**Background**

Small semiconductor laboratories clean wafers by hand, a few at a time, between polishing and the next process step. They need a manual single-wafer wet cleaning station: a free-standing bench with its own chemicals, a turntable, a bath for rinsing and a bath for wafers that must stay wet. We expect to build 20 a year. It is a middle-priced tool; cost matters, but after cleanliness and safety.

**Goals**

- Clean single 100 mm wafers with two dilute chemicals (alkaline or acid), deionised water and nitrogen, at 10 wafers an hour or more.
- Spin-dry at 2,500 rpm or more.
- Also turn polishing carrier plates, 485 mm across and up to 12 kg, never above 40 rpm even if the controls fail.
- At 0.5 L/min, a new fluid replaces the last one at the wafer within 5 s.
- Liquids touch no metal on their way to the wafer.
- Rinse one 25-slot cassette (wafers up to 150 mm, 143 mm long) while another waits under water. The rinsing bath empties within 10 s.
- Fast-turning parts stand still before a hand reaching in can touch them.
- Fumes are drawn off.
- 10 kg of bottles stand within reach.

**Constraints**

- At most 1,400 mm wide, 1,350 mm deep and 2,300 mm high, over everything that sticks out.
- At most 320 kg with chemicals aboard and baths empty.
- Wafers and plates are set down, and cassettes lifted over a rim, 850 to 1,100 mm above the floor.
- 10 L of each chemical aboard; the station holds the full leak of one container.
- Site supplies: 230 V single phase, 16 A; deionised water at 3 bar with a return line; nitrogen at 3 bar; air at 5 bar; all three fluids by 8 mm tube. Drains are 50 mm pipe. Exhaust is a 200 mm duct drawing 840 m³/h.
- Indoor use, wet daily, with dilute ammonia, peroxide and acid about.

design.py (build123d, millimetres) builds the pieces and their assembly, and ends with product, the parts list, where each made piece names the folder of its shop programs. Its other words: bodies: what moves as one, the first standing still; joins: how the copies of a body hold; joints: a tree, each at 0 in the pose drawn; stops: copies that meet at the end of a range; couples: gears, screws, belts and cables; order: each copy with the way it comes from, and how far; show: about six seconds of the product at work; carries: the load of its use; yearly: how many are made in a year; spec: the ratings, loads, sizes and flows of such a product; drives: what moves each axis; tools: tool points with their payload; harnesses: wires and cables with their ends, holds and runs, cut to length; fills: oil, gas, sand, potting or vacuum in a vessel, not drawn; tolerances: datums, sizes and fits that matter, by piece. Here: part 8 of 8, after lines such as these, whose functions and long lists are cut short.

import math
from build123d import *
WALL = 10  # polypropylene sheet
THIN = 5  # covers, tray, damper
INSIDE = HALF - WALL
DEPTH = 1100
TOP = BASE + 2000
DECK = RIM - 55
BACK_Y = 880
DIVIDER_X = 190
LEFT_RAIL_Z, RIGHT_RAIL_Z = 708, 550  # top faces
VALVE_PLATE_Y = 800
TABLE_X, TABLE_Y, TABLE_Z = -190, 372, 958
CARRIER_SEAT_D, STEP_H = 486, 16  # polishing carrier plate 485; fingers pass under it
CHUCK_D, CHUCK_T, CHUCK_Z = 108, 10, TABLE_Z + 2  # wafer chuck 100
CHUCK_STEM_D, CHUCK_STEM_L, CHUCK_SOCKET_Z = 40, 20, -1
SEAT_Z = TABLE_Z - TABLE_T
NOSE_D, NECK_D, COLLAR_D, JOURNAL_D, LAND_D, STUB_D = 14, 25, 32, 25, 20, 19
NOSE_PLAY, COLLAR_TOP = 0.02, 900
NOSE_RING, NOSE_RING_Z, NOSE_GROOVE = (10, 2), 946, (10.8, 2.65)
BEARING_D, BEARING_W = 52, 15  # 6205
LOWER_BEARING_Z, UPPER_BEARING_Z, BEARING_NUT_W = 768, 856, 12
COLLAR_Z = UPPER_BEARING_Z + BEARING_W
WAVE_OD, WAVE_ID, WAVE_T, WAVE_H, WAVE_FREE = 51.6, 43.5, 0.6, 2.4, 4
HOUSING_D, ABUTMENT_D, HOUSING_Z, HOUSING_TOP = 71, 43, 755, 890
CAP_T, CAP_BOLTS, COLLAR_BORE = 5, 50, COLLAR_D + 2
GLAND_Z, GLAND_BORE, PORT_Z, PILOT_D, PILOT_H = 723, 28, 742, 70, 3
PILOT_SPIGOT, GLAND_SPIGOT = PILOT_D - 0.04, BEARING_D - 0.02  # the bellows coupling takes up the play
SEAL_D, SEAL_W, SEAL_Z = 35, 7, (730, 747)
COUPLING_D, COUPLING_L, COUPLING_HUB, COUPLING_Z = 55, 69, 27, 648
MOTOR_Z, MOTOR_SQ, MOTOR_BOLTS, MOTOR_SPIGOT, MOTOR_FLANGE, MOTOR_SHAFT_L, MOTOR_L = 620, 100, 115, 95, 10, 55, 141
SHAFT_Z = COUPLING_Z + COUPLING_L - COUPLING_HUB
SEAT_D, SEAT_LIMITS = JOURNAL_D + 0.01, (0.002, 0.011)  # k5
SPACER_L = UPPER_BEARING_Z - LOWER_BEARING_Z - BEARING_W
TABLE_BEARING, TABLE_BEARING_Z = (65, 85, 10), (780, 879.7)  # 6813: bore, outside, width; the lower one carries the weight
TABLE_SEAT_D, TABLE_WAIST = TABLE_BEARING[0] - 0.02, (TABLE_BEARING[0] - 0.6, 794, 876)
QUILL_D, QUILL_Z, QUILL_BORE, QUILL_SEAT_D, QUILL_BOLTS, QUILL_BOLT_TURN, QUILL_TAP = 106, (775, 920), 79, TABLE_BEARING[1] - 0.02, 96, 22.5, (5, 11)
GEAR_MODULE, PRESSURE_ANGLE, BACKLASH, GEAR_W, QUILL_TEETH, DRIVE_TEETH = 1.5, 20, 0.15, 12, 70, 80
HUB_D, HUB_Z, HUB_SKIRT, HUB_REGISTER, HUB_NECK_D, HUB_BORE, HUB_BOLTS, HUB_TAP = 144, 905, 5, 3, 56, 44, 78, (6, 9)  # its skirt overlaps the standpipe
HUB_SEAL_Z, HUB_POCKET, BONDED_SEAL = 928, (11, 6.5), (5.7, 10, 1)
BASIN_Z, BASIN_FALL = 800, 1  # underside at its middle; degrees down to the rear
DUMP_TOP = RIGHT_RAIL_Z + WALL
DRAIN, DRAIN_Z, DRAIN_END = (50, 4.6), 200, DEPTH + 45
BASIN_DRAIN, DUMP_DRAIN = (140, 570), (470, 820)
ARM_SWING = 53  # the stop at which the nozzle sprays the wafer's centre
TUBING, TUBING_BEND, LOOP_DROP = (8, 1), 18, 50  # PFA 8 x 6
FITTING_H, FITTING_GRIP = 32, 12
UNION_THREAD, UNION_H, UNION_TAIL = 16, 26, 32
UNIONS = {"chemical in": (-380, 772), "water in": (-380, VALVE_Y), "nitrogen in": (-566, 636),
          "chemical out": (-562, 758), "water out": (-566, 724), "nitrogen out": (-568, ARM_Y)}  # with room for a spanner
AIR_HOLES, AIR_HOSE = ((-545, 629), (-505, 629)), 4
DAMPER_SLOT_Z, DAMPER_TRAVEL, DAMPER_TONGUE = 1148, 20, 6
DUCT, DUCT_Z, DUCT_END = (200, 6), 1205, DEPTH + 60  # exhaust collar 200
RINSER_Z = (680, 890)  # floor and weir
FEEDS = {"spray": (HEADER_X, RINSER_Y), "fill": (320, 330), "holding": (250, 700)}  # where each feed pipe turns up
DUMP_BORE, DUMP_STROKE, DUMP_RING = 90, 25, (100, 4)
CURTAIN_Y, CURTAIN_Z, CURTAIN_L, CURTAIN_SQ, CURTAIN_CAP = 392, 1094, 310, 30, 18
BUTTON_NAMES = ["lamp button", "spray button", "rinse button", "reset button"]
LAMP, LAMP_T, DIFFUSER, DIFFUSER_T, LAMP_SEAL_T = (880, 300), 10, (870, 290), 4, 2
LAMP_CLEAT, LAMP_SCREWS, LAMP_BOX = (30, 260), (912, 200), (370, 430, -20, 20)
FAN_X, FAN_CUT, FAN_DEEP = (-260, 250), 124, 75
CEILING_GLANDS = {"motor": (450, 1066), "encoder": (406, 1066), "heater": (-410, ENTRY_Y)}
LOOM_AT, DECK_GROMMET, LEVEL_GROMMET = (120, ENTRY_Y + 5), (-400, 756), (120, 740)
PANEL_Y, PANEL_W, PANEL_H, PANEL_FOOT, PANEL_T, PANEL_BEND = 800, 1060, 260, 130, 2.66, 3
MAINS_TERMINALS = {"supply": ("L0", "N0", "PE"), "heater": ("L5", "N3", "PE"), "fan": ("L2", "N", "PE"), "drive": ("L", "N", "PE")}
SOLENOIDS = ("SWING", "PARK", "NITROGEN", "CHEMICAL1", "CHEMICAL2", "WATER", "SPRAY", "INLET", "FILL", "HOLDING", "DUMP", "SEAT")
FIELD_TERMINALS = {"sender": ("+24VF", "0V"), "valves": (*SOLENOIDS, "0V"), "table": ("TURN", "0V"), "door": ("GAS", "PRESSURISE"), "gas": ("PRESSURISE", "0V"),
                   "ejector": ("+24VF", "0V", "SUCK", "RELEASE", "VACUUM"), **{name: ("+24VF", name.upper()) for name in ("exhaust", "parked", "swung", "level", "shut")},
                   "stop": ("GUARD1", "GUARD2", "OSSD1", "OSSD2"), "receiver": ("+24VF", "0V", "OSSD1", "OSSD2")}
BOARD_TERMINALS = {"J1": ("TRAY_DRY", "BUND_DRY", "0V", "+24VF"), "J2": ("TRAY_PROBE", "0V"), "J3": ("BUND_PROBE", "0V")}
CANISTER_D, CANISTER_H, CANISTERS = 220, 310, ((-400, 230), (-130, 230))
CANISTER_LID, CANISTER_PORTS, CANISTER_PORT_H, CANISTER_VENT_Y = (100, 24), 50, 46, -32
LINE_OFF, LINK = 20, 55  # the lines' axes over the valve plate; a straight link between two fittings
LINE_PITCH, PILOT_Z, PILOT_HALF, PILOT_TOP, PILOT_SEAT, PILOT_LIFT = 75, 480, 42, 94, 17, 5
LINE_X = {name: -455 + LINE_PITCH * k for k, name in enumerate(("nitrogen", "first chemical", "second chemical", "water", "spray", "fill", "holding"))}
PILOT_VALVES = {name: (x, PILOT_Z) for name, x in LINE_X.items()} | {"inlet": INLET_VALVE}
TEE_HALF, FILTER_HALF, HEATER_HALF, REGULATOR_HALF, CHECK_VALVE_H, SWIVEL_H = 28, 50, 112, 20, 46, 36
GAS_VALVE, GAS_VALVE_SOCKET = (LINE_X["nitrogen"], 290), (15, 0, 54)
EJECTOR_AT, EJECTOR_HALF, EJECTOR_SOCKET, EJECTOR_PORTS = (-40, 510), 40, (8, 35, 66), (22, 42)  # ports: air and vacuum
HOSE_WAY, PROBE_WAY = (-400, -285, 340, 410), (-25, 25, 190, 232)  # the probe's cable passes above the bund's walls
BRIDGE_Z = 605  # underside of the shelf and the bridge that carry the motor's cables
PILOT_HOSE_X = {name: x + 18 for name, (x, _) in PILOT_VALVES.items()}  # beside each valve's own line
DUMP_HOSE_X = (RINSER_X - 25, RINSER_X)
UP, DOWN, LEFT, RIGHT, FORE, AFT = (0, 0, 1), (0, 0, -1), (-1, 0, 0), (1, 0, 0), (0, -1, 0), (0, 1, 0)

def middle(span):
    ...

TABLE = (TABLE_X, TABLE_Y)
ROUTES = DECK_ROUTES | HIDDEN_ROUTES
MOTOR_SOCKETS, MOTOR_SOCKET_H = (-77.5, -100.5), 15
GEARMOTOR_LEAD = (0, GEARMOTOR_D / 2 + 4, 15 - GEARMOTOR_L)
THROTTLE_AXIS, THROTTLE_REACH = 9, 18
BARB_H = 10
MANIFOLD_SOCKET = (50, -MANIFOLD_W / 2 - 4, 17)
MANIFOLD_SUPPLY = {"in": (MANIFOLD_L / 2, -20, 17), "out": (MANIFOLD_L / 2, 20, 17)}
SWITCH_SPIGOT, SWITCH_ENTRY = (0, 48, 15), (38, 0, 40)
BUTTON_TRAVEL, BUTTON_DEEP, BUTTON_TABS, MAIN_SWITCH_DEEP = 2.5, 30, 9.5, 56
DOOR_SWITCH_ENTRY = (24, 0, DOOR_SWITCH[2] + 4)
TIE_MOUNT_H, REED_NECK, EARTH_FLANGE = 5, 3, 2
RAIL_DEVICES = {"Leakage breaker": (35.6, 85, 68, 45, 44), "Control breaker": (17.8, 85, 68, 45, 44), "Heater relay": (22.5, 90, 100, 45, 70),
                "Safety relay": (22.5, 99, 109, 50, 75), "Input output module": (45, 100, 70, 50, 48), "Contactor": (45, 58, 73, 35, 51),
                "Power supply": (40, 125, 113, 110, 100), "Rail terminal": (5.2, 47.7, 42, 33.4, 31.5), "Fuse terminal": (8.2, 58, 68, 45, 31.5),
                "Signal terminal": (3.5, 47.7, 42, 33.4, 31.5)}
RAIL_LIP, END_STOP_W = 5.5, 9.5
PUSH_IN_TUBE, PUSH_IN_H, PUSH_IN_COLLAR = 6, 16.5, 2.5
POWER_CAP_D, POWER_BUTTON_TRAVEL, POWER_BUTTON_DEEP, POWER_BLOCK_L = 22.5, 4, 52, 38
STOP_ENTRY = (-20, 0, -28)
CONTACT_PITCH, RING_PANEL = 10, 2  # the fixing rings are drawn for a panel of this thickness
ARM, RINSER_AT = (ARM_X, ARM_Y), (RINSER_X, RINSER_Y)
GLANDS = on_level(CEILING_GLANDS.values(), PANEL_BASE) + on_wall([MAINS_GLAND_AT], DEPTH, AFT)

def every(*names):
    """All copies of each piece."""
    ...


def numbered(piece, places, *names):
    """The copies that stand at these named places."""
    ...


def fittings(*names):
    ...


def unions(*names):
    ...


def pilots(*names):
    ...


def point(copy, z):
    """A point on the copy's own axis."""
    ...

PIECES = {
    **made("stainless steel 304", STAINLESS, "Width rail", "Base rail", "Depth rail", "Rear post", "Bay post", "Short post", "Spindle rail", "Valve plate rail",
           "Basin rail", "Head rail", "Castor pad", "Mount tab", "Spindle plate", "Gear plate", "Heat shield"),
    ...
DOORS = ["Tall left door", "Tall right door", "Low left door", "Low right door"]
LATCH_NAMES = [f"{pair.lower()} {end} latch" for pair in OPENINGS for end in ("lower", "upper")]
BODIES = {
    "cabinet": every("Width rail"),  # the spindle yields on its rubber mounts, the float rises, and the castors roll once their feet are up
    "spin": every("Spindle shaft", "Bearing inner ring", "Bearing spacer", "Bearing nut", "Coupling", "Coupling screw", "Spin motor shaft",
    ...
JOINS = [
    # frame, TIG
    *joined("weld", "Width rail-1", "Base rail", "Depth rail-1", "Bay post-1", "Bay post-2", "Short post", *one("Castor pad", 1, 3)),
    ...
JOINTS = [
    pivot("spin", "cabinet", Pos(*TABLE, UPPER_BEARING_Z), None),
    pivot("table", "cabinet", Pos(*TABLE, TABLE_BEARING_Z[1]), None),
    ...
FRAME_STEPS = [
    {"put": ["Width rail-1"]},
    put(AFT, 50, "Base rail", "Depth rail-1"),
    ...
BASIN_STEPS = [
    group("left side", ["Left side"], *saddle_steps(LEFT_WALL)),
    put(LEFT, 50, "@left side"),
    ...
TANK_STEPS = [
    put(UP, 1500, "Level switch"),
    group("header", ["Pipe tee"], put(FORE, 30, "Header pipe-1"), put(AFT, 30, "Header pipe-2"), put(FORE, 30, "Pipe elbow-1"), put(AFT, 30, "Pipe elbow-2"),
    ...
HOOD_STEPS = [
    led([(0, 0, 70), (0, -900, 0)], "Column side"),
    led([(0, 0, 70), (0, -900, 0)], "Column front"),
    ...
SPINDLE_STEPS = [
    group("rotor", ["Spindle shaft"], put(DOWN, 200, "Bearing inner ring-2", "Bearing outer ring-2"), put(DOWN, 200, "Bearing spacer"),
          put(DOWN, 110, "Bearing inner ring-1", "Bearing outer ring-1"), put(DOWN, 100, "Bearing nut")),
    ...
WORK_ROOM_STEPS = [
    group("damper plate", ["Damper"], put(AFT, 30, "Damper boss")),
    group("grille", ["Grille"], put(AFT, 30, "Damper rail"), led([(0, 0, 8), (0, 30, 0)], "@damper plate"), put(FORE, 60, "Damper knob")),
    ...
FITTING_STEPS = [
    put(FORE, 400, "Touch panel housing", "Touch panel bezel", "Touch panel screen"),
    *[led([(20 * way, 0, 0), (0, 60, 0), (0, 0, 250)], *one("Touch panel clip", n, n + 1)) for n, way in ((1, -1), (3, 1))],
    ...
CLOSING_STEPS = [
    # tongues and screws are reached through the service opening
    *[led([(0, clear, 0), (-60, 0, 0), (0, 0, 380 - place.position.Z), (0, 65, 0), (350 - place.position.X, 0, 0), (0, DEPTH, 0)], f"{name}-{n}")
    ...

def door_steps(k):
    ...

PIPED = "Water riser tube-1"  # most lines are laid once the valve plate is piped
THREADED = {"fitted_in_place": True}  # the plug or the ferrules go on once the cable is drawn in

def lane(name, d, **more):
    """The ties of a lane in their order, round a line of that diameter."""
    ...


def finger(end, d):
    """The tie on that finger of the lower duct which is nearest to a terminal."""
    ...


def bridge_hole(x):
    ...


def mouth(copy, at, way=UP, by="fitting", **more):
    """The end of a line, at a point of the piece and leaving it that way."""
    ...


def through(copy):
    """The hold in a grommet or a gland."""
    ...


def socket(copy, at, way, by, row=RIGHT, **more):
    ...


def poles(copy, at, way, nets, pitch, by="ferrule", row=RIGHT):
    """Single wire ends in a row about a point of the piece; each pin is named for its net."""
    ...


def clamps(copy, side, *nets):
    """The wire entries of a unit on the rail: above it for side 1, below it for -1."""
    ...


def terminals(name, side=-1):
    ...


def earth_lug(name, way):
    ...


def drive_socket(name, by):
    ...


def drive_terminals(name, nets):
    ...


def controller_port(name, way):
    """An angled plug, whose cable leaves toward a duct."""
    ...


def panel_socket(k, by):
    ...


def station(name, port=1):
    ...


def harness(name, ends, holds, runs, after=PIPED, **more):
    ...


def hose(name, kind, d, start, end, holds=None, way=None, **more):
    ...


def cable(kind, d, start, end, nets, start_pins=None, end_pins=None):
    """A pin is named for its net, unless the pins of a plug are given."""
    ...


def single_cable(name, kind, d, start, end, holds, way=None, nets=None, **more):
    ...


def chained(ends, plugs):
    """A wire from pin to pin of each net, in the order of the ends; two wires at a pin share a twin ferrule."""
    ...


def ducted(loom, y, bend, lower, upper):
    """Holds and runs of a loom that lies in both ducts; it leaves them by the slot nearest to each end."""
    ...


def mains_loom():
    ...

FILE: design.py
def control_loom():
    keys = [name.split()[0].upper() + "_KEY" for name in BUTTON_NAMES]
    lower = {"coil return": CONTACTOR_POLES[-1, "control"], "safety out": clamps("Safety relay-1", -1, "RESTART", "+24VS", "STO1", "STO2"),
             "outputs": clamps("Controller-1", -1, "+24V", "HEAT", "LAMP", "READY", "SUCK", "RELEASE"), "module out": clamps("Input output module-1", -1, *SOLENOIDS[:8]),
             "fuse in": clamps("Fuse terminal-1", -1, "+24V"), "bus port": controller_port("drive", DOWN)}
    upper = {"coil": CONTACTOR_POLES[1, "control"], "relay": clamps("Heater relay-1", 1, "HEAT", "0V"), "supply": clamps("Power supply-1", 1, "0V", "+24V"),
             "safety in": clamps("Safety relay-1", 1, "+24V", "0V", "GUARD1", "GUARD2"), "port": controller_port("panel", UP),
             "inputs": clamps("Controller-1", 1, "+24V", "0V", "+24VS", "ON", *keys, "TRAY_DRY", "BUND_DRY", "VACUUM", "EXHAUST", "PARKED", "SWUNG", "LEVEL", "SHUT"),
             "module in": clamps("Input output module-1", 1, "+24VS", "0V", *SOLENOIDS[8:], "TURN", "GAS", "PRESSURISE"),
             "fuse out": clamps("Fuse terminal-1", 1, "+24VF"), **{name: terminals(name, 1) for name in FIELD_TERMINALS}}
    front = {"lamp": poles("Lamp panel-1", (LAMP_BOX[1], 0, LAMP_T + 12), RIGHT, ("LAMP", "0V"), 6, row=AFT),
             **{name: poles(f"Push button body-{n}", (0, 0, -BUTTON_DEEP), DOWN, ("+24V", key), BUTTON_TABS, "spade 2.8") for n, name, key in list(zip(range(1, 5), BUTTON_NAMES, keys))[::-1]},
             "panel supply": panel_socket(1.5, "pluggable 5.08 2"), "panel port": panel_socket(-0.5, "RJ45"),
             **{f"power {end}": poles("Power button blocks-1", (-CONTACT_PITCH / 2, s * POWER_BLOCK_L / 2, 6 - POWER_BUTTON_DEEP), (0, s, 0), nets, CONTACT_PITCH)
                for s, end, nets in ((1, "in", ("+24V", "READY")), (-1, "out", ("ON", "0V")))}}
    ends = {**lower, **upper, "board": {"board": "Leak detector board-1", "ref": "J1"}, "torque off": drive_socket("torque off", "pluggable 3.81 4"), "bus": drive_socket("bus", "RJ45"), **front}
    holds, runs = ducted("control", PANEL_Y + 52, 10, lower, upper)
    trunk, servo = lane("front", 10) | lane("fascia", 10), lane("servo", 7.5)
    branches = {"lamp": "front 3", "reset button": "fascia 1", "rinse button": "fascia 2", "spray button": "fascia 3",
                "panel supply": "fascia 4", "panel port": "fascia 4", "lamp button": "fascia 6", "power in": "fascia 7", "power out": "fascia 7"}
    holds |= {"plate": through("Plate grommet-1"), **trunk, **servo, **{key: hold for name in branches for key, hold in lane(name, 4).items()}}
    runs += [["link", "board"], {"via": ["lower duct", *servo], "cover": "sleeve"}, ["servo 1", "torque off"], ["servo 1", "bus"],
             ["upper duct", "plate"], {"via": ["plate", *trunk], "cover": "ties"}, *[[fork, *lane(name, 4), name] for name, fork in branches.items()]]
    plugs = {"board": BOARD_TERMINALS["J1"], "torque off": ("STO1", "STO2", "0V", "+24VS"), "panel supply": ("+24V", "0V")}
    data = [{"kind": "Cat6", "d": 5.5, "from": start, "to": end} for start, end in (("port", "panel port"), ("bus port", "bus"))]
    return harness("Control loom", ends, holds, runs, "Power button blocks-1", wires=chained(ends, plugs), cables=data)


def supply_bond():
    """Earths the 24 V circuit at the power supply's second 0 V terminal."""
    width, height, _, _, shoulder = RAIL_DEVICES["Power supply"]
    ends = {"start": poles("Power supply-1", (width / 2 - 4, height / 2, RAIL_LIP + 0.55 * shoulder), AFT, ["0V"], 0), "end": earth_lug("control", LEFT)}
    return harness("Bonding lead", ends, {}, [list(ends)], "Board screw-1", wires=[["0V>PE", "start.0V", "end.1", "1 mm2 green-yellow", 0]])


def level_plug(way, mate):
    """One half of the inline pair in the cupboard, at which the level switch is changed."""
    return {"by": "M8 3", "at": [DIVIDER_X - 8, 360, LEVEL_GROMMET[1]], "out": list(way), "row": list(UP), "mates": mate} | THREADED


def field_loom():
    """The sensors' and valves' cables, bundled down the chase."""
    units = {"valves": (socket("Solenoid manifold-1", MANIFOLD_SOCKET, FORE, "D-sub 15") | THREADED, "14x0.25 cable", 7.9),
             "ejector": (socket("Vacuum ejector-1", EJECTOR_SOCKET, AFT, "M8 5"), "5x0.25 cable", 5.2),
             "exhaust": (mouth("Exhaust switch-1", SWITCH_ENTRY, RIGHT, "lead"), "2x0.34 cable", 4.6),
             "table": (mouth("Table motor case-1", GEARMOTOR_LEAD, AFT, "lead"), "2x0.5 cable", 5.4),
             "door": (mouth("Door switch-1", DOOR_SWITCH_ENTRY, by="lead"), "2x0.34 cable", 4.6),
             "gas": (socket("Gas valve-1", GAS_VALVE_SOCKET, RIGHT, "M8 3", UP), "2x0.34 cable", 4.6),
             "stop": (mouth("Stop button contacts-1", STOP_ENTRY, LEFT, "lead"), "4x0.34 cable", 5.2),
             "level": (level_plug(AFT, "Level lead.end"), "2x0.5 cable", 5.4),
             **{name: (mouth(copy, (0, 0, REED_NECK), by="lead"), "2x0.14 cable", 2.7) for name, copy in zip(("parked", "swung", "shut"), every("Reed switch"))}}
    probes = {"tray": "J2", "bund": "J3"}
    ends = {**{name: end for name, (end, _, _) in units.items()}, **{f"{name} terminals": terminals(name) for name in units},
            **{name: mouth(f"Leak probe-{n}", (0, 0, 24), by="lead") for n, name in enumerate(probes, 1)},
            **{f"{name} terminals": {"board": "Leak detector board-1", "ref": ref} | THREADED for name, ref in probes.items()}}
    rows = {name: lane(name, d) for name, d in (("loom", 22), ("board", 8), ("valves", 7.9), ("deck", 11.5), ("corner", 12.5), ("level", 5.4), ("shut", 2.7), ("probes", 9),
                                                ("stop", 8.5), ("door", 4.6), ("table", 5.4), ("gas", 4.6))}
    holds = {"ceiling": through("Loom grommet-1"), "deck": through("Cable grommet-7"), **finger(terminals("valves"), 7.9),
             **{key: hold for row in rows.values() for key, hold in row.items()}}
    hole = middle(PROBE_WAY)
    runs = [["ceiling", "finger", "valves terminals"], *[["ceiling", f"{name} terminals"] for name in units if name != "valves"],
            ["ceiling", *rows["board"]], *[["board 1", f"{name} terminals"] for name in probes],
            {"via": ["ceiling", *rows["loom"], *rows["corner"]], "cover": "ties"},
            *[[fork, *rows.get(name, ()), name] for name, fork in (("valves", "loom 4"), ("exhaust", "loom 5"), ("level", "corner 0"), ("shut", "corner 2"), ("ejector", "corner 3"),
                                                                  ("table", "deck 1"), ("stop", "deck 4"), ("door", "stop 4"), ("gas", "probes 1"))],
            ["loom 6", [LOOM_AT[0] - 15, BACK_Y + WALL, DECK - 30], *rows["deck"]], ["deck 3", "deck", "parked"], ["deck", "swung"],
            ["corner 3", *rows["probes"], "tray"], ["probes 2", [hole[0], VALVE_PLATE_Y + WALL / 2, hole[1]], "bund"]]
    cables = [cable(kind, d, name, f"{name} terminals", FIELD_TERMINALS[name], PLUG_PINS) for name, (_, kind, d) in units.items()]
    cables += [cable("2x0.34 cable", 4.6, name, f"{name} terminals", BOARD_TERMINALS[ref], PLUG_PINS, PLUG_PINS) for name, ref in probes.items()]
    return harness("Field loom", ends, holds, runs, "Leak probe-1", cables=cables)


def curtain_cable(k, name, first):
    """From a curtain's rear cap, by a first point or tie, through the plenum, up the chase and through the ceiling to the terminals."""
    side, d = 2 * k - 1, 5.4
    lead = {"on": f"Curtain end cap-{2 * k + 2}", "by": "lead", "at": [side * (INSIDE - CURTAIN_SQ / 2), CURTAIN_Y + CURTAIN_L / 2, CURTAIN_Z], "out": list(AFT)}
    holds = {hold: through(f"Cable grommet-{k + n}") for hold, n in (("front", 1), ("back", 3), ("top", 5))} | lane(name, d) | (lane("curtain", d) if side > 0 else {})
    return single_cable(f"Curtain {name}", f"{len(FIELD_TERMINALS[name])}x0.25 cable", d, lead, terminals(name), holds, [first, "front", "back", *lane(name, d), "top"])


def swing_hose(k, way, *bow):
    """From a throttle of the air table down through the deck, along the basin and under the deck to its solenoid valve."""
    holds = {"deck": through(f"Hose grommet-{k + 1}")} | lane(f"swing {way}", AIR_HOSE)
    return hose(f"Swing {way} air", "black PU hose", AIR_HOSE, mouth(f"Throttle elbow-{k + 1}", (THROTTLE_REACH, 0, THROTTLE_AXIS), RIGHT), station("swing", k),
                holds, [*bow, *holds])


def push_in_mouth(n):
    return mouth(f"Push-in collar-{n}", (0, 0, PUSH_IN_H + PUSH_IN_COLLAR))


def dump_hose(k, way):
    """From a port of the dump cylinder under the basin, up through the bridge and along the back wall to its solenoid valve."""
    holds = lane(f"dump {way}", PUSH_IN_TUBE)
    below, above = ([key for key, hold in holds.items() if (hold["at"][2] > BRIDGE_Z) == over] for over in (False, True))
    return hose(f"Dump {way} air", "blue PU hose", PUSH_IN_TUBE, push_in_mouth(k + 2), station("dump", k), holds | bridge_hole(DUMP_HOSE_X[k]), [*below, "bridge", *above])


def pilot_hose(name):
    """From its solenoid valve down through the bridge to the head of a pilot valve."""
    return hose(f"{name.capitalize()} pilot air", "blue PU hose", AIR_HOSE, station(name), mouth(*pilots(name), (0, 0, PILOT_TOP)), bridge_hole(PILOT_HOSE_X[name]))


def canister_hoses(k, name, gas_way, chemical_way):
    """Nitrogen onto the canister, and chemical from its dip tube through the valve plate to its pilot valve; both hang free, so that it can be drawn out."""
    gas, chemical = mouth(f"Canister-{k + 1}", (-CANISTER_PORTS / 2, 0, CANISTER_H + CANISTER_PORT_H)), mouth(f"Check valve-{k + 4}", (0, 0, CHECK_VALVE_H))
    return [hose(f"{name.capitalize()} gas", "white PFA hose", TUBING[0], gas, mouth(f"Vent valve-{k + 1}", (0, 0, CHECK_VALVE_H)), way=gas_way, after="@canister 2"),
            hose(f"{name.capitalize()} line", "white PFA hose", TUBING[0], chemical, mouth(*pilots(name), (0, -PILOT_HALF, LINE_OFF), FORE),
                 way=[*chemical_way, [LINE_X[name], VALVE_PLATE_Y - WALL, 385]], after="@canister 2")]


def chase_holds(name, d):
    """Up the back wall and through a gland in the ceiling."""
    return {**lane(name, d), "gland": through(*numbered("Cable gland seal", CEILING_GLANDS, name))}


def motor_cable(k, name, plug, drive_end, kind, d, nets):
    """From a socket of the spin motor over the shelf and the bridge, and up the chase to the servo drive."""
    start = socket("Spin motor case-1", (0, MOTOR_SQ / 2 + MOTOR_SOCKET_H, MOTOR_SOCKETS[k]), AFT, plug)
    return single_cable(f"Spin {name} cable", kind, d, start, drive_end, chase_holds(name, d), nets=nets)


PLUG_PINS, PHASES, RETURNS = [str(n) for n in range(1, 16)], ("U", "V", "W", "PE"), ("N", "N3", "0V")
CORE_COLOURS = ("brown", "blue", "black", "white", "grey", "pink", "red", "violet", "orange", "yellow", "green", "white-brown", "white-blue")
LOADS = {10: ("L0", "N0", "L1", "N1", "L", "N"), 6: PHASES[:3], 3: ("+24V",), 2.2: ("L3", "N3", "L4", "L5", "0V"), 1.3: ("L2", "LAMP", "+24VS"), 0.9: ("TURN",), 0.6: ("+24VF",), 0: ("PE",)}
WIRE_SIZES = {"2.5 mm2 black": ("L0", "L1", "L", "L3"), "2.5 mm2 blue": ("N0", "N1", "N", "N3"), "2.5 mm2 green-yellow": ("PE",), "1 mm2 black": ("L2", "L4", "L5"),
              "0.5 mm2 red": ("+24V", "+24VF", "+24VS"), "0.5 mm2 white": ("0V",)}
BESIDE_MAINS = ("coil", "coil return")  # the contactor stands among the breakers
CONTACTOR_POLES = {(side, loom): poles("Contactor-1", (x, side * RAIL_DEVICES["Contactor"][1] / 2, RAIL_LIP + 0.55 * RAIL_DEVICES["Contactor"][4]), (0, side, 0), nets, 8.5, row=LEFT)
                   for side, loom, x, nets in ((1, "mains", 13, ("L", "N")), (-1, "mains", 13, ("L3", "N3")), (1, "control", -13, ("RESET_KEY", "+24VS")), (-1, "control", -13, ("RESTART", "0V")))}
CUT_LIST = {
    "Mains loom": {"lower duct": 115, "leakage out": 66, "contactor out": 80, "control out": 65, "heater out": 65, "relay in": 65, "supply in": 59, "upper duct": 115,
                   "supply": 85, "heater": 85, "fan": 85, "drive": 85, "leakage in": 66, "contactor in": 80, "control in": 63, "heater in": 62, "plate": 49,
                   "switch": 130, "frame": 115, "bond": 128, "earth": 125},
    "Control loom": {"lower duct": 115, "fuse in": 85, "module out": 60, "outputs": 55, "safety out": 55, "coil return": 80, "upper duct": 115, "shut": 90,
                     "swung": 90, "level": 90, "exhaust": 90, "parked": 90, "ejector": 90, "valves": 90, "receiver": 90, "fuse out": 85, "sender": 85,
                     "module in": 60, "inputs": 55, "safety in": 55, "supply": 43, "relay": 60, "coil": 80, "plate": 105, "bus port": 105, "lamp": 145,
                     "reset button": 75, "rinse button": 75, "spray button": 75, "panel supply": 100, "panel port": 140, "lamp button": 75, "power in": 95,
                     "port": 105, "front 0": 145, "torque off": 70, "bus": 130, "board": 90, "power out": 145, "table": 90, "door": 90, "gas": 90, "stop": 90},
    "Field loom": {"parked": 80, "swung": 65, "level": 115, "exhaust": 145, "ejector": 130, "tray": 135, "bund": 137, "tray terminals": 115, "bund terminals": 110,
                   "finger": 119, "valves terminals": 78, "deck 0": 130, "valves": 109, "stop": 95, "door": 210, "table": 140, "shut": 150, "gas": 120,
                   "ejector terminals": 150, "exhaust terminals": 160, "table terminals": 155, "door terminals": 155, "gas terminals": 150, "stop terminals": 160,
                   "level terminals": 155, "parked terminals": 150, "swung terminals": 155, "shut terminals": 155},
    "Supply cable": {"gland": 47, "end": 77},
    "Fan cable": {"fan 0": 400, "end": 215},
    "Spin motor cable": {"gland": 305, "motor 0": 152, "end": 145},
    "Spin encoder cable": {"gland": 305, "encoder 0": 180, "end": 125},
    "Curtain sender": {"front": 265, "end": 145},
    "Level lead": {"float 0": 115, "end": 105, "divider": 135},
    "Heater cable": {"heater 0": 260, "end": 130},
    "Drive supply cable": {"finger": 77, "end": 135},
    "Curtain receiver": {"curtain 0": 125, "end": 145},
    "Bonding lead": {"end": 115},
    "Air inlet": {"end": 270},
    "Manifold air": {"end": 108},
    "Exhaust tap": {"end": 145},
    "First chemical gas": {"end": 605},
    "First chemical line": {"end": 720},
    "Second chemical gas": {"end": 640},
    "Second chemical line": {"end": 875},
    "Ejector air": {"ejector 0": 63, "end": 148},
    "Chuck vacuum": {"vacuum 0": 392, "end": 145},
    "Swing out air": {"deck": 98, "end": 158},
    "Swing back air": {"deck": 66, "end": 150},
    "Dump shut air": {"dump shut 0": 163, "end": 370},
    "Dump open air": {"dump open 0": 129, "end": 370},
    "Nitrogen pilot air": {"bridge": 338, "end": 150},
    "First chemical pilot air": {"bridge": 325, "end": 150},
    "Second chemical pilot air": {"bridge": 320, "end": 150},
    "Water pilot air": {"bridge": 330, "end": 150},
    "Spray pilot air": {"bridge": 350, "end": 150},
    "Fill pilot air": {"bridge": 370, "end": 150},
    "Holding pilot air": {"bridge": 405, "end": 150},
    "Inlet pilot air": {"bridge": 350, "end": 430},
}

HARNESSES = [
    mains_loom(),
    control_loom(),
    field_loom(),
    supply_bond(),
    single_cable("Level lead", "2x0.5 cable", 5.4, mouth("Level switch-1", (0, 12, 4), AFT, "lead"), level_plug(FORE, "Field loom.level"),
                 {"divider": through("Cable grommet-8"), **lane("float", 5.4)}, ["float 0", "divider", "float 1"], FIELD_TERMINALS["level"], after="Level switch-1"),
    single_cable("Supply cable", "3x2.5 cable", 8.5, {"by": "open", "at": point(f"Cable gland-{len(GLANDS)}", DUCT_END - DEPTH), "out": list(FORE)}, terminals("supply"),
                 {"gland": through(f"Cable gland seal-{len(GLANDS)}")} | lane("supply", 8.5) | finger(terminals("supply"), 8.5)),
    single_cable("Heater cable", "3x1.5 silicone cable", 8.5, mouth("Nitrogen heater-1", (-18, 0, 75), LEFT, "lead"), terminals("heater"), chase_holds("heater", 8.5)),
    # long enough to hold the cover off and pull the plug
    single_cable("Fan cable", "3x0.75 cable", 5.7, socket("Filter fan-1", (0, 0, -FAN_DEEP), DOWN, "pluggable 5.08 3", AFT, exit=list(RIGHT)), terminals("fan"), lane("fan", 5.7),
                 [[-170, 1015, 1840], [-260, 1045, 1785], "fan 0"]),
    single_cable("Drive supply cable", "3x2.5 cable", 8.5, terminals("drive"), drive_terminals("supply", MAINS_TERMINALS["drive"]), finger(terminals("drive"), 8.5) | lane("drive", 8.5)),
    motor_cable(0, "motor", "M12 power 4", drive_terminals("motor", PHASES), "4x1.5 screened cable", 8.6, PHASES),
    motor_cable(1, "encoder", "M12 4", drive_socket("encoder", "Micro-Fit 2x2"), "4x0.34 screened twisted-pair cable", 8, ("+5V", "0V_ENCODER", "DATA+", "DATA-")),
    curtain_cable(0, "sender", [-545, 680, 1120]),
    curtain_cable(1, "receiver", "curtain 0"),
    hose("Air inlet", "blue PU hose", TUBING[0], mouth(*unions("air"), (0, 0, -UNION_TAIL), DOWN), mouth(*fittings("air in"), (0, 0, FITTING_H))),
    hose("Manifold air", "blue PU hose", TUBING[0], mouth(*fittings("air out"), (0, 0, FITTING_H)), mouth("Solenoid manifold-1", MANIFOLD_SUPPLY["in"], RIGHT)),
    hose("Ejector air", "blue PU hose", PUSH_IN_TUBE, mouth("Solenoid manifold-1", MANIFOLD_SUPPLY["out"], RIGHT), mouth("Vacuum ejector-1", (0, EJECTOR_HALF, EJECTOR_PORTS[0]), AFT),
         lane("ejector", PUSH_IN_TUBE)),
    hose("Chuck vacuum", "black PU hose", PUSH_IN_TUBE, push_in_mouth(1), mouth("Vacuum ejector-1", (0, EJECTOR_HALF, EJECTOR_PORTS[1]), AFT, after=PIPED),
         lane("vacuum", PUSH_IN_TUBE, after=PIPED), after="Push-in fitting-1"),
    hose("Exhaust tap", "white PU hose", AIR_HOSE, mouth("Hose barb-1", (0, 0, BARB_H)), mouth("Exhaust switch-1", SWITCH_SPIGOT, AFT)),
    swing_hose(0, "out", [-518, 622, 928]),
    swing_hose(1, "back"),
    dump_hose(0, "shut"),
    dump_hose(1, "open"),
    *[pilot_hose(name) for name in PILOT_VALVES],
    *canister_hoses(0, "first chemical", ([-400, 330, 580], [-290, 560, 580]), ([-375, 310, 555], [-378, 600, 420])),
    *canister_hoses(1, "second chemical", ([-200, 245, 560], [-285, 370, 560], [-235, 560, 560]), ([-160, 195, 560], [-270, 280, 510], [-300, 600, 410])),
]

WETTED = every("Chuck", "Table", "Locating block", "Spray bar", "Spray nozzle-1", "Hand valve body", *ROUTES, "Link tube", "Pilot valve", "Water manifold", "Mixing block", "Check valve",
               "Deck panel", "Basin floor", "Rinser floor", "Dump plug", "Dump O-ring", "Dump stem", "Dump floor", "Holding tank floor")


def fit(z, d, size, ra=0.8):
    return {"at": [0, 0, z], "d": d, "size": size, "ra": ra}


def shoulder(z, d, within=0.05):
    """A face that sets the spindle's stack, by a diameter that lies on it."""
    return {"at": [0, -d / 2, z], "place": within}


TOLERANCES = {name: {"general": "ISO 2768-mK", "features": features} for name, features in {
    "Spindle housing": [fit(UPPER_BEARING_Z - HOUSING_Z, BEARING_D, "H7"), *[fit(z + TABLE_BEARING[2] / 2 - HOUSING_Z, TABLE_SEAT_D, [-0.01, 0.01]) for z in TABLE_BEARING_Z],
                        shoulder(COLLAR_Z + WAVE_H - HOUSING_Z, ABUTMENT_D, 0.1), shoulder(TABLE_BEARING_Z[0] - HOUSING_Z, HOUSING_D - 3), shoulder(HOUSING_TOP - HOUSING_Z, CAP_BOLTS)],
    "Spindle shaft": [*[fit(z + BEARING_W / 2 - SHAFT_Z, SEAT_D, [round(JOURNAL_D + limit - SEAT_D, 3) for limit in SEAT_LIMITS], 0.4) for z in (LOWER_BEARING_Z, UPPER_BEARING_Z)],
                      fit(COUPLING_HUB / 2, STUB_D, "h6"), fit(SEAL_Z[0] - SHAFT_Z, LAND_D, "h9", 0.4), fit(HUB_SEAL_Z - SHAFT_Z, NECK_D, "h9", 0.4),
                      fit(NOSE_RING_Z - 3 - SHAFT_Z, NOSE_D - NOSE_PLAY, "h7")],
    "Bearing spacer": [fit(SPACER_L / 2, JOURNAL_D + 0.2, "H11", 3.2), shoulder(SPACER_L, COLLAR_D - 3, 0.1)],
    "Vacuum gland": [fit(LOWER_BEARING_Z - 6 - GLAND_Z, GLAND_SPIGOT, "h7"), fit(-PILOT_H / 2, PILOT_SPIGOT, "h7"), *[fit(z + SEAL_W / 2 - GLAND_Z, SEAL_D, "H8", 1.6) for z in SEAL_Z],
                     shoulder(LOWER_BEARING_Z - GLAND_Z, ABUTMENT_D + 4, 0.1)],
    "Motor lantern": [fit(GLAND_Z - MOTOR_Z - 2, PILOT_D, "H7"), fit(2, MOTOR_SPIGOT, "H7")],
    "Table quill": [*[fit(z + TABLE_BEARING[2] / 2 - QUILL_Z[0], QUILL_SEAT_D, [-0.025, 0.005]) for z in TABLE_BEARING_Z], fit(QUILL_Z[1] - 2 - QUILL_Z[0], QUILL_D, "h7"),
                    *[shoulder(z - QUILL_Z[0], QUILL_BORE + 3) for z in (TABLE_BEARING_Z[0] + TABLE_BEARING[2], TABLE_BEARING_Z[1])]],
    "Hub": [fit(QUILL_Z[1] - 1 - HUB_Z, QUILL_D + 0.04, "H7"), fit(HUB_SEAL_Z + SEAL_W / 2 - HUB_Z, SEAL_D, "H8", 1.6), fit(SEAT_Z + 5 - HUB_Z, HUB_NECK_D, "h9", 1.6)],
    "Chuck": [fit(-CHUCK_STEM_L / 2, NOSE_D, "H9")],
}.items()}

product = {
    "name": "Single wafer cleaning station",
    "yearly": 20,
    "pieces": PIECES,
    "bodies": BODIES,
    "joins": JOINS,
    "joints": JOINTS,
    "stops": [
        {"joint": "dump", "at": 0, "between": every("Dump plug", "Rinser floor")},  # at 5 bar the O-ring holds the faces 0.4 apart
        {"joint": "dump", "at": DUMP_STROKE, "between": every("Dump cylinder rod", "Dump cylinder body")},
        {"joint": "stopper", "at": 0, "between": every("Stopper pipe", "Drain socket")},
        *[{"joint": "damper", "at": at, "between": every("Damper", "Damper rail")} for at in (0, DAMPER_TRAVEL)],
        *[{"joint": name.lower(), "at": 0, "between": every(name, stop)} for name, stop in zip(DOORS, ("Tall meeting strip", "Door stop-2", "Low meeting strip", "Door stop-4"))],
    ],
    "couples": [{"follows": "table motor", "drive": "table", "ratio": -QUILL_TEETH / DRIVE_TEETH, "between": every("Drive gear", "Table quill")}],
    "drives": [
        # only the chuck turns fast: 3000 rpm dries a wafer; at the 800 of spraying, what leaves its edge lands 300 from the axis, inside the rim
        {"joint": "spin", "by": every("Spin motor case", "Spin motor shaft"), "rated": 3.18, "peak": 9.6, "speed": 18000, "brake": False},
        {"joint": "table", "by": every("Table motor case", "Table motor shaft"), "rated": 2.8, "peak": 5.6, "speed": 180, "brake": True},
        {"joint": "swing", "by": every("Air table body", "Air table rotor"), "rated": 1.8, "peak": 1.8, "speed": 60, "brake": False},
        {"joint": "dump", "by": every("Dump cylinder body", "Dump cylinder rod"), "rated": 345, "peak": 402, "speed": 100, "brake": False},
        *[{"joint": f"{name} feed", "by": [f"Pilot valve-{n}", f"Pilot valve stem-{n}"], "rated": 200, "peak": 200, "speed": 25, "brake": False}
          for n, name in enumerate(PILOT_VALVES, 1)],  # 400 N of air against a spring of 200
    ],
    "tools": [
        {"on": "Chuck-1", "at": [*TABLE, CHUCK_Z + CHUCK_T], "payload_kg": 0.05},  # a wafer under its puddle
        {"on": "Table-1", "at": [*TABLE, TABLE_Z + STEP_H], "payload_kg": 12},  # a ceramic carrier plate on the blocks
        {"on": "Spray nozzle-1", "at": point("Spray nozzle-1", 11), "payload_kg": 0.15},  # the water in the bar, and the jet's push
    ],
    "harnesses": HARNESSES,
    "tolerances": TOLERANCES,
    # bottles, a full cassette, a carrier plate, and 12.5 and 19 litres of water
    "carries": [{"on": every(name), "newtons": load} for name, load in (("Shelf", 100), ("Cassette grid", 15), ("Locating block", 120), ("Rinser floor", 125), ("Holding tank floor", 200))],
    "fills": [{"in": canister, "of": "water", "litres": 10} for canister in every("Canister")],

    "order": FRAME_STEPS + BASIN_STEPS + TANK_STEPS + HOOD_STEPS + SPINDLE_STEPS + WORK_ROOM_STEPS + FITTING_STEPS + [step for k in (1, 0, 3, 2) for step in door_steps(k)] + CLOSING_STEPS,
    "show": [
        {"move": {"power button": POWER_BUTTON_TRAVEL}, "seconds": 0.3},
        {"light": True, "seconds": 0.3},
        {"move": {"swing": ARM_SWING, "spin": 360, "table": 90, "inlet feed": PILOT_LIFT, "holding feed": PILOT_LIFT}, "seconds": 1.2},
        *[{"move": {"spin": 360 + 720 * k, "table": 90 + 60 * k, f"{before} feed": 0, f"{name} feed": PILOT_LIFT}, "seconds": 0.4, "steady": True}
          for k, (before, name) in enumerate((("fill", "first chemical"), ("first chemical", "second chemical"), ("second chemical", "water"), ("water", "nitrogen")), 1)],
        {"move": {"swing": 0, "spin": 3960, "table": 450, "nitrogen feed": 0, "fill feed": PILOT_LIFT, "chemical valve": 90, "water valve": 90, **{name: 90 for name in LATCH_NAMES}}, "seconds": 1.2},
        {"move": {"fill feed": 0, **{name.lower(): 85 for name in DOORS[::2]}}, "seconds": 0.8},
        {"move": {"dump": DUMP_STROKE, "spray feed": PILOT_LIFT, **{name.lower(): 85 for name in DOORS[1::2]}}, "seconds": 0.8},
    ],
    "spec": {
        "size": [None, None, TOP],
        "grams": 260000,
        "volts": 230, "watts": 3000, "rpm": 3000, "bar": 3, "wafer": 100, "range_c": [20, 60],  # watts: the supply's rating; the loads draw 2300
        "hot": {"Nitrogen heater-1": 90},  # the thermostat's limit
        "flows": [
            *[{"of": medium, "bar": bar, "in": [*UNIONS[f"{name} in"], DECK - UNION_TAIL + 2], "out": [*UNIONS[f"{name} out"], DECK - UNION_TAIL + 2],
               "open": {f"{name} valve": 0}, "shut": {f"{name} valve": 90}, "bore": 5} for name, medium, bar in (("chemical", "water", 1.5), ("water", "water", 3), ("nitrogen", "nitrogen", 3))],
            *[{"of": medium, "bar": 3, "in": point(*unions(medium), UNION_H - 2), "out": outlet, "bore": 3,
               "open": {"inlet feed": PILOT_LIFT, f"{name} feed": PILOT_LIFT}, "shut": {"inlet feed": PILOT_LIFT, f"{name} feed": 0}}
              for name, medium, outlet in (("water", "water", point("Spray nozzle-1", 6)), ("nitrogen", "nitrogen", point("Spray nozzle-1", 6)),
                                           ("spray", "water", point("Spray nozzle-2", 6)), ("fill", "water", [*FEEDS["fill"], RINSER_Z[0] - WALL]))],
            {"of": "water", "bar": 3, "in": point(*unions("water"), UNION_H - 2), "out": point(*unions("return"), UNION_H - 2), "bore": 3,
             "open": {"inlet feed": PILOT_LIFT}, "shut": {"inlet feed": 0}},
            {"of": "air", "bar": 0.8, "in": point("Chuck-1", CHUCK_T - 2), "out": point("Push-in fitting-1", 4), "bore": 3},
            {"of": "water", "bar": 0, "in": [*RINSER_AT, RINSER_Z[0] - THIN], "out": [*DUMP_DRAIN, RIGHT_RAIL_Z], "open": {"dump": DUMP_STROKE}, "bore": 20},
            *[{"of": "water", "bar": 0, "in": [*at, z - WALL], "out": [at[0], DRAIN_END - 2, DRAIN_Z], "bore": 38} for at, z in ((BASIN_DRAIN, BASIN_Z), (DUMP_DRAIN, DUMP_TOP))],
        ],
        "wetted": WETTED, "meets": ["DI water", "dilute NH4OH", "dilute H2O2", "N2"],
        "mates": [["Chuck-1", "wafer chuck 100", [*TABLE, CHUCK_Z + CHUCK_T], list(UP)]],
    },
}
